Laboratories that run PCR in 96-well plates need a reusable mat that closes all the wells at once. Many use single-use film, which adds cost and waste and can splash samples when torn off. The mat must close each well separately, both on the bench and under the cycler's heated lid. It is put on and removed by gloved hands, then washed and used again. Users must be able to find each well with the mat on, and must not put it back the wrong way round. Plates are also moved by grippers that hold their sides, and stored in freezers.

| Need | Target or limit |
|---|---|
| Volume | 100,000 a year |
| Cost to make | 1.50 euros at most, tooling included |
| Plate | 127.76 x 85.48 mm; 8 x 12 wells at 9 mm; A1 centred 14.38 and 11.24 mm from the edges |
| Well mouths | Bore 5.5 ±0.1 mm; rims up to 7 mm outside, level within 0.1 mm |
| Fill | Up to 200 µl; a well holds 330 µl to the brim |
| Well volume taken up | 60 µl at most |
| Free border for grippers | 3 mm inside the plate's edges |
| Height above rims | 3.5 mm at most |
| Mass | 28 g at most |
| Cycler lid | Flat, 105 °C; set to 300 N cold, then held at that height; samples reach 95 °C |
| Evaporation | 5% at most of 50 µl in 30 cycles |
| Pressing on | 50 N at most at any one place |
| Removal | 10 N at most |
| Temperature | -80 °C storage to 121 °C autoclave |
| Reuse | 20 rounds of dilute bleach, ethanol and autoclave |

The designer's answer:

**Two seals, because the lid isn't always there**

The mat works in two conditions. On the bench nothing holds it down, yet each well must stay closed. In the cycler the lid presses on it, but the wells push back. At 95 °C the trapped air reaches 1.01 x 368/293 = 1.27 bar and water vapour adds 0.85, so a well stands about 1.1 bar above the room. With 50 µl in the well, closing it also squeezes the air a little, so I take 1.2 bar. On a 5.5 mm bore that is 23.8 mm² x 0.12 MPa = 2.9 N a well, or 274 N for the plate. The lid's cold setting of 300 N is barely more.

A flat rubber sheet would be the simplest mat, and it would seal under the lid. On the bench it has only its own weight, so it loses. Each well needs a plug that grips its bore, with a face that lands on the rim for the lid to squeeze.

A hollow plug would save rubber and enter easily, but its wall springs out weakly. With a 1 mm wall, 4% squeeze and a modulus of 1.5 MPa, it presses with about 1.5 x 0.04 x 1/2.4 = 0.025 MPa, a fifth of the gas pressure. I make the plugs solid. I estimate 0.3 MPa for a solid one, to be tested.

**The plug**

The plug reaches 2 mm below its seat on the rim and takes about 40 µl from the well. Another 2 mm at full bore would add 48 µl and break the 60 µl limit.

The sealing band is short. Its straight part is only 0.25 mm long and tapers from 5.76 to 5.71 mm across, so it is 0.21 to 0.26 mm larger than the nominal bore. Above it, a small blend widens to 6.3 mm at the seat and wedges into the mouth under the lid. Below it, the nose narrows to a 3 mm flat tip, which leaves 1.25 mm a side for finding the well. The nose first touches a 5.5 mm mouth when it is 1.3 mm in, so at most 0.7 mm of travel pumps air, about 16 µl.

In a well filled to 200 µl, some 92 µl of air remains. Squeezing 16 µl into it raises the pressure by about 0.18 bar, which pushes the plug up with 0.4 N. Against that, about 0.35 mm of band and blend in contact gives π x 5.5 x 0.35 x 0.3 MPa x 0.6 = 1.1 N of friction when dry. Wet, at half the friction, it still holds at the nominal fit. In a well filled to 270 µl the push passes 1 N and the plug can creep up. That is beyond the brief, but users will try it.

**Thick over the rims, thin between them**

The lid's load has to reach the rims through rubber soft enough to even out 0.1 mm of height difference. I put a solid pad round each plug's root, 7.5 mm across where it lands. That covers a 7 mm rim with 0.25 mm to spare all round. The pad is 1.8 mm high under a 1 mm sheet, so the mat stands 2.8 mm above the rims.

A plain 2.8 mm slab with the same plugs would do this too. But it would weigh about 32 g, over the limit, and be 2.8³ = 22 times as stiff in bending as a 1 mm sheet. A stiff mat lifts many wells at once, and removal is limited to 10 N. With separate pads, 1.5 mm apart where they land and 0.2 mm apart at the sheet, the mat folds between columns and the plugs leave one column at a time. The pads flare smoothly to 8.8 mm at the sheet, so the fold has no sharp corner to tear from.

On top, each well gets a shallow dish that can be seen and felt. Its bowl is 0.5 mm deep and, with its blended edge, 5.3 mm across, so it stays inside the bore. Over the rim lies a flat ring only 0.1 mm below the top face. The lid closes that step, then bears straight through 2.7 mm of solid rubber. A bowl reaching out over the rim would leave the lid bridging it.

**Getting it off, and back on the right way**

The body is 114 x 76.5 mm. I put a peel tab on each short side, because peeling from there draws eight plugs at a time: 8 x 1.1 = 8.8 N. From a long side it would be twelve, or 13 N. Each tab is 25 mm wide and stands out only 3 mm, since the gripper's border leaves little more. The thin sheet runs on behind it, so a finger has 6.1 mm from the tab's end to the nearest pad. The sheet also lies 1.8 mm above the rims, so a fingertip can catch its edge from below. The tab roots are rounded at 0.5 mm so that a pull doesn't start a tear.

One corner is cut off by 6 mm at 45°, at well H1. The mat fits equally well turned half round, and a reused one could then carry traces to the wrong wells. The cut corner shows the right way but doesn't block the wrong one. The brief gives no feature to key against, so I ask the buyer: do all the plates share a notch or lug that would let the mat fit only one way round? There is no lettering; the user counts from the cut corner.

**Material**

The rubber must stay elastic after being squeezed at 105 °C, survive the autoclave and bear bleach and ethanol. A thermoplastic elastomer moulds faster but takes a lasting set under a hot lid. EPDM stands the steam but goes glassy at around -50 °C. Silicone stiffens in the freezer too, but its glass point lies far below -80 °C. I choose a translucent grade of 40 Shore A, so the wells show through.

**One moulding, from two plates**

A stiff frame with soft plugs would hold pitch better, but adds a second material and a joint to clean. The cost aim rules it out, so the mat is a single piece with nothing bought in.

I compression-mould it from a weighed blank at about 170 °C. Liquid injection cures faster, but needs a dearer mould and its own machine. With four moulds in one press and about 4 minutes a cycle, 100,000 mats take 25,000 cycles, or some 1,700 hours. One press is enough, so the speed isn't worth buying.

The process shapes the part. The mould parts at the sheet's lower edge: the upper plate forms the sheet and dishes, the lower one the pads and plugs. Flash therefore stays off every sealing face. Plugs and pads widen all the way up to the sheet, so they pull straight out. The cavity is cut about 2.5% large for shrinkage. I hold each band to ±0.1 mm on diameter and within 0.2 mm of its place; the nose and the stretch of the sheet take up that error.

Nothing is assembled. The mat is pressed, peeled from the tool and trimmed, then post-cured for 4 hours at 200 °C to drive off volatiles that could spoil a reaction. It is washed, tried on a plate and bagged.

**Check against the brief**

- **Volume:** met on one press, if the 4-minute cycle holds.
- **Cost:** not costed. One material, one piece, a two-plate mould and no assembly serve it, but rubber, press time, finishing and tooling must be priced against the 1.50 euros before release.
- **Plate pattern:** met; 8 x 12 plugs at 9 mm.
- **Well mouths:** missed where the loosest fit meets a rim 0.1 mm low; the rest is to be tested. The smallest band in a 5.6 mm bore has 0.06 mm of squeeze at most and presses with only about 0.07 MPa cold, against the hot gas's 0.12 MPa. The blend and pad must then seal on the rim. Over a low rim the lid presses the mat down 0.15 mm instead of 0.25, the dish's step included, so the pad bears 135/96 = 1.4 N cold and some 1.5 N more hot, and the gas's 2.9 N uses that up. The pads must be taller, to give more under the same load, and levelling then also needs a test.
- **Fill of 200 µl:** missed in the loosest fit. Friction exceeds the air's push by the sums above at the nominal fit, but in the loosest one it is only 1.1 x 0.07/0.3 = 0.26 N dry and 0.13 N wet. The air, pumped there for 0.5 mm, pushes with some 0.4 x 0.5/0.7 = 0.3 N. Each band needs a notch that lets out enough air to leave less than 0.13 N. It must run on into the blend, which would otherwise still pump for 0.25 mm and push with 0.4 x 0.25/0.7 = 0.14 N; only the blend's top and the pad then seal, and they and wet plugs must be tested.
- **Volume taken:** met, about 40 µl and a few more under the lid.
- **Gripper border:** met; 3.9 mm at the tabs, 4.5 mm at the long sides.
- **Height above rims:** met, 2.8 mm.
- **Mass:** met; 20.1 cm³ x 1.14 g/cm³ = 23 g.
- **Lid:** to be tested. At fixed height the rubber's growth should raise 300 N to about 440 N, leaving some 165 N on the rims with 50 µl in each well. Wells filled to 200 µl push with about 0.15 MPa, or 340 N in all, and leave less. A sprung lid doesn't gain this load, and one of 150 N would be too weak for loose, wet bands.
- **Evaporation:** to be tested by weighing a plate before and after 30 cycles.
- **Pressing on:** missed in the tightest fit if a whole column is pressed at once. I estimate 42 N for a column at the nominal fit, some 16 N of it friction; 0.46/0.26 times the squeeze makes that 28 N, and the whole 54 N. Half a column at a time takes about 27 N, so the instructions must ask for that, and it is to be tested.
- **Removal:** missed in the worst case. The friction sum gives about 9 N a column at the nominal fit, but the largest band in a 5.4 mm bore has nearly twice the squeeze, and dry, tacky rubber takes an estimated 13 N even at the nominal fit. Less squeeze would ease it and weaken the loosest fit, so I keep the squeeze. The mat must instead free fewer plugs at once: at worst one takes about 2 x 13/8 = 3.3 N, and three would use up the 10 N before the sheet's own pull, so a peel test must show no more than two letting go together. Tabs at the corners wouldn't ensure this, as a fold at 45° still meets up to eight in line; a fold line that would is still to be worked out.
- **Temperature:** to be tested. At -80 °C I estimate that the rubber shrinks about 0.11 mm more than the bore, so the smallest bands keep almost no squeeze in a 5.5 mm bore and none in a 5.6 mm one. The partial vacuum in the cold well then has to hold the pad on the rim.
- **Reuse, 20 rounds:** to be tested. Torn or flattened plugs end a mat's life.

**Plugs that hold too hard or too little**

The model that follows still frees eight plugs at once, and has pads too stiff for a low rim, bands without notches and nothing to stop a half turn. The peel, the pads and the notches hold up its release, and so does the buyer's answer on the key, because each can change the mould.

design.py (build123d, millimetres) builds the pieces and their assembly, and ends with product, the parts list, where each made piece names the folder of its shop programs. Its other words: bodies: what moves as one, the first standing still; order: each copy with the way it comes from, and how far; show: about six seconds of the product at work; limbs: a latch, tab or flap that bends as part of its piece; yearly: how many are made in a year; spec: the ratings, loads, sizes and flows of such a product; tolerances: datums, sizes and fits that matter, by piece.

FILE: design.py
"""96 round well PCR compression mat: one silicone moulding, lying on its plugs with A1 at the back left."""
from math import radians, tan

from build123d import *


# Well pattern, ANSI/SLAS 4
PITCH = 9
COLUMNS = 12
ROWS = 8

# Sheet, with a peel tab at each end
LENGTH = 114
WIDTH = 76.5
SHEET = 1
CORNER_R = 1.5
KEY = 6  # cut corner that marks H1
EDGE_R = 0.3
TAB_OUT = 3
TAB_WIDTH = 25
TAB_R = 0.8
TAB_ROOT_R = 0.5
OVER_TABS = LENGTH + 2 * TAB_OUT

# Plug, solid: its nose leads into the well, its band seals in the bore, its flange stops on the rim
WELL_BORE = 5.5  # mouth of a 0.2 ml PCR well
INTERFERENCE = 0.3  # on the diameter; the band presses with 0.3 MPa against 0.12 in a hot well
PLUG_D = WELL_BORE + INTERFERENCE
PLUG_LENGTH = 2  # below the flange; leaves air over a full well
BAND = 0.5  # short, so that it drives little air into the well
BAND_DRAFT = 5
ROOT_BLEND = 0.25  # along band and flange, R0.2 at its tightest; wedges into the well's mouth under the lid
TIP_D = 3
NOSE_ANGLE = 30  # lead-in from the axis, rounded off into the flat tip
FLANGE_D = 7.5  # solid pad between the lid and the well's rim
FLANGE = 1.8  # height
FLANGE_DRAFT = 5  # at its edge
FLANGE_FOOT_D = 8.8  # its side flares into the sheet, which folds there in the peel
UNDERSIDE = PLUG_LENGTH + FLANGE
HEIGHT = UNDERSIDE + SHEET

# Dimple: a flat ring over the well's rim, blended into a shallow bowl
DISH_D = 7.5
DISH_STEP = 0.1  # the lid closes it and then bears straight over the rim
BOWL_D = 4.5
BOWL_DEPTH = 0.5  # below the ring
BOWL_BLEND_R = 2


def corners(sketch, *points):
    return [sketch.vertices().sort_by_distance(point)[0] for point in points]


def band_r(below_flange):
    return PLUG_D / 2 - below_flange * tan(radians(BAND_DRAFT))


def plug():
    nose = PLUG_LENGTH - BAND
    tip = (TIP_D / 2, 0)
    tip_corner = (band_r(BAND) - nose * tan(radians(NOSE_ANGLE)), 0)
    shoulder = (band_r(BAND), nose)
    band_top = (band_r(ROOT_BLEND), PLUG_LENGTH - ROOT_BLEND)
    root_corner = (PLUG_D / 2, PLUG_LENGTH)
    land = (PLUG_D / 2 + ROOT_BLEND, PLUG_LENGTH)
    edge = (FLANGE_D / 2, PLUG_LENGTH)  # the outside edges at shoulder and flange have no blend
    foot_corner = (FLANGE_D / 2 + FLANGE * tan(radians(FLANGE_DRAFT)), UNDERSIDE)
    foot = (FLANGE_FOOT_D / 2, UNDERSIDE)
    with BuildPart() as part:
        with BuildSketch(Plane.XZ):
            with BuildLine():
                Polyline(foot, (0, UNDERSIDE), (0, 0), tip)
                Bezier(tip, tip_corner, shoulder)
                Line(shoulder, band_top)
                Bezier(band_top, root_corner, land)
                Line(land, edge)
                Bezier(edge, foot_corner, foot)
            make_face()
        revolve(axis=Axis.Z)
    return part.part


def dimple():
    ring = HEIGHT - DISH_STEP
    bottom = (0, ring - BOWL_DEPTH)
    lip = (BOWL_D / 2, ring)
    with BuildPart() as part:
        with BuildSketch(Plane.XZ) as section:
            with BuildLine():
                TangentArc(bottom, lip, tangent=(1, 0))
                Polyline(lip, (DISH_D / 2 - DISH_STEP, ring), (DISH_D / 2, HEIGHT), (0, HEIGHT), bottom)
            make_face()
            fillet(corners(section, lip), BOWL_BLEND_R)
        revolve(axis=Axis.Z)
    return part.part


def outline():
    with BuildSketch() as sheet:
        Rectangle(LENGTH, WIDTH)
        chamfer(corners(sheet, (-LENGTH / 2, -WIDTH / 2)), KEY)
        fillet(sheet.vertices().filter_by(lambda v: v.X > 0 or v.Y > 0), CORNER_R)
        Rectangle(OVER_TABS, TAB_WIDTH)
        fillet(corners(sheet, *Rectangle(LENGTH, TAB_WIDTH, mode=Mode.PRIVATE).vertices()), TAB_ROOT_R)
        fillet(corners(sheet, *Rectangle(OVER_TABS, TAB_WIDTH, mode=Mode.PRIVATE).vertices()), TAB_R)
    return sheet.sketch


def make_mat():
    one_plug, one_dimple = plug(), dimple()
    with BuildPart() as mat:
        with BuildSketch(Plane.XY.offset(UNDERSIDE)):
            add(outline())
        extrude(amount=SHEET)
        fillet(mat.edges().group_by(Axis.Z)[-1], EDGE_R)
        with GridLocations(PITCH, PITCH, COLUMNS, ROWS):
            add(one_plug)
            add(one_dimple, mode=Mode.SUBTRACT)
    return mat.part


if __name__ == "__main__":
    assembly = Compound(children=[
        Location((0, 0, 0)) * make_mat(),  # Mat-1
    ])

MID_SHEET = UNDERSIDE + SHEET / 2
TAB_MIDDLE = (LENGTH + TAB_OUT) / 2
TAB_REACH = TAB_WIDTH / 2 + TAB_ROOT_R
PEEL_LINE = (2 - COLUMNS / 2) * PITCH  # between columns 2 and 3
PEEL_ANGLE = 170
TAB_ANGLE = 90
PUSH_TRAVEL = PLUG_LENGTH + 0.2  # until the flanges are squeezed on the rims
LID_TRAVEL = 0.25
BAND_MIDDLE = (BAND + ROOT_BLEND) / 2  # below the flange
A1_X, A1_Y = -(COLUMNS - 1) * PITCH / 2, (ROWS - 1) * PITCH / 2

product = {
    "name": "96 round well PCR compression mat",
    "yearly": 100000,
    # Translucent 40 Shore A silicone; the finish gives only its colour
    "pieces": {"Mat": {"folder": "mat", "material": "silicone", "finish": "#c3d6e0 silicone"}},
    "bodies": {"mat": ["Mat-1"]},
    # The sheet is limp all over: either tab bends, and the peel's fold travels through all twelve columns.
    "limbs": [
        {"name": "tab", "of": "Mat-1", "box": [[LENGTH / 2, -TAB_REACH, 0], [OVER_TABS, TAB_REACH, 2 * HEIGHT]],
         "at": [LENGTH / 2, 0, MID_SHEET], "axis": [0, -1, 0], "range": [-TAB_ANGLE, TAB_ANGLE]},
        {"name": "peel", "of": "Mat-1", "box": [[-OVER_TABS, -WIDTH, -HEIGHT], [PEEL_LINE, WIDTH, 2 * HEIGHT]],
         "at": [PEEL_LINE, 0, MID_SHEET], "axis": [0, 1, 0], "range": [0, PEEL_ANGLE]},
    ],
    "order": [{"put": ["Mat-1"]}],
    "show": [
        {"move": {"tab": TAB_ANGLE}, "seconds": 1},
        {"move": {"tab": 0}, "seconds": 0.5},
        {"move": {"peel": 110}, "seconds": 2.5},
        {"move": {"peel": 0}, "seconds": 2},
    ],
    "tolerances": {"Mat": {
        "datums": [[A1_X + (PLUG_D + FLANGE_D) / 4, A1_Y, PLUG_LENGTH]],
        "features": [{"at": [x + band_r(BAND_MIDDLE), y, PLUG_LENGTH - BAND_MIDDLE], "size": [-0.1, 0.1], "position": 0.4}
                     for x, y in ((A1_X, A1_Y), (-A1_X, -A1_Y))],
    }},
    "spec": {
        "size": [OVER_TABS, WIDTH, HEIGHT],
        "grams": 23,
        "mates": [["Mat-1", "wells 96"]],
        "wetted": ["Mat-1"],
        "meets": ["water", "ethanol", "bleach", "autoclave"],
        "range_c": [-80, 121],
        "celsius": [-80, 121],
        "acts": [
            {"act": "lift", "mate": "bench", "from": 0, "to": 50,
             "grip": "Mat-1", "at": [-TAB_MIDDLE, 0, MID_SHEET], "by": ["weight"],
             "curve": [[0, 0], [5, 0.23], [50, 0.23]], "source": "worked"},
            # The noses enter freely, the bands wedge in, the flanges land.
            {"act": "push cap", "mate": "96-well PCR plate", "from": 0, "to": PUSH_TRAVEL,
             "grip": "Mat-1", "at": [0, 0, HEIGHT], "by": ["friction in the wells", "back pressure"],
             "curve": [[0, 0], [1.4, 0], [PLUG_LENGTH, 28], [2.05, 19], [PUSH_TRAVEL, 42]], "source": "worked"},
            # Cold. The lid is screwed down and stays at that height, so its load rises as the wells heat:
            # at 95 C it bears 440 N or more against their 275 N, and the rest keeps bands and flanges pressed home.
            {"act": "heated lid clamp", "mate": "thermal cycler lid", "from": 0, "to": LID_TRAVEL,
             "grip": "Mat-1", "at": [0, 0, HEIGHT], "by": ["squeeze on the well rims"],
             "curve": [[0, 0], [0.15, 135], [LID_TRAVEL, 300]], "source": "worked"},
            {"act": "tab lift", "joint": "tab", "from": 0, "to": TAB_ANGLE,
             "grip": "Mat-1", "at": [TAB_MIDDLE, 0, MID_SHEET], "by": ["tab"],
             "curve": [[0, 0], [TAB_ANGLE, 1.2]], "source": "worked"},
            # One peak for each column of eight plugs; the first two of the twelve
            {"act": "seal peel", "joint": "peel", "from": 0, "to": PEEL_ANGLE,
             "grip": "Mat-1", "at": [-TAB_MIDDLE, 0, MID_SHEET], "by": ["friction in the wells", "suction"],
             "curve": [[0, 0], [6, 8.6], [11, 2], [20, 8.6], [28, 0.5], [PEEL_ANGLE, 0.5]], "source": "worked"},
        ],
    },
}
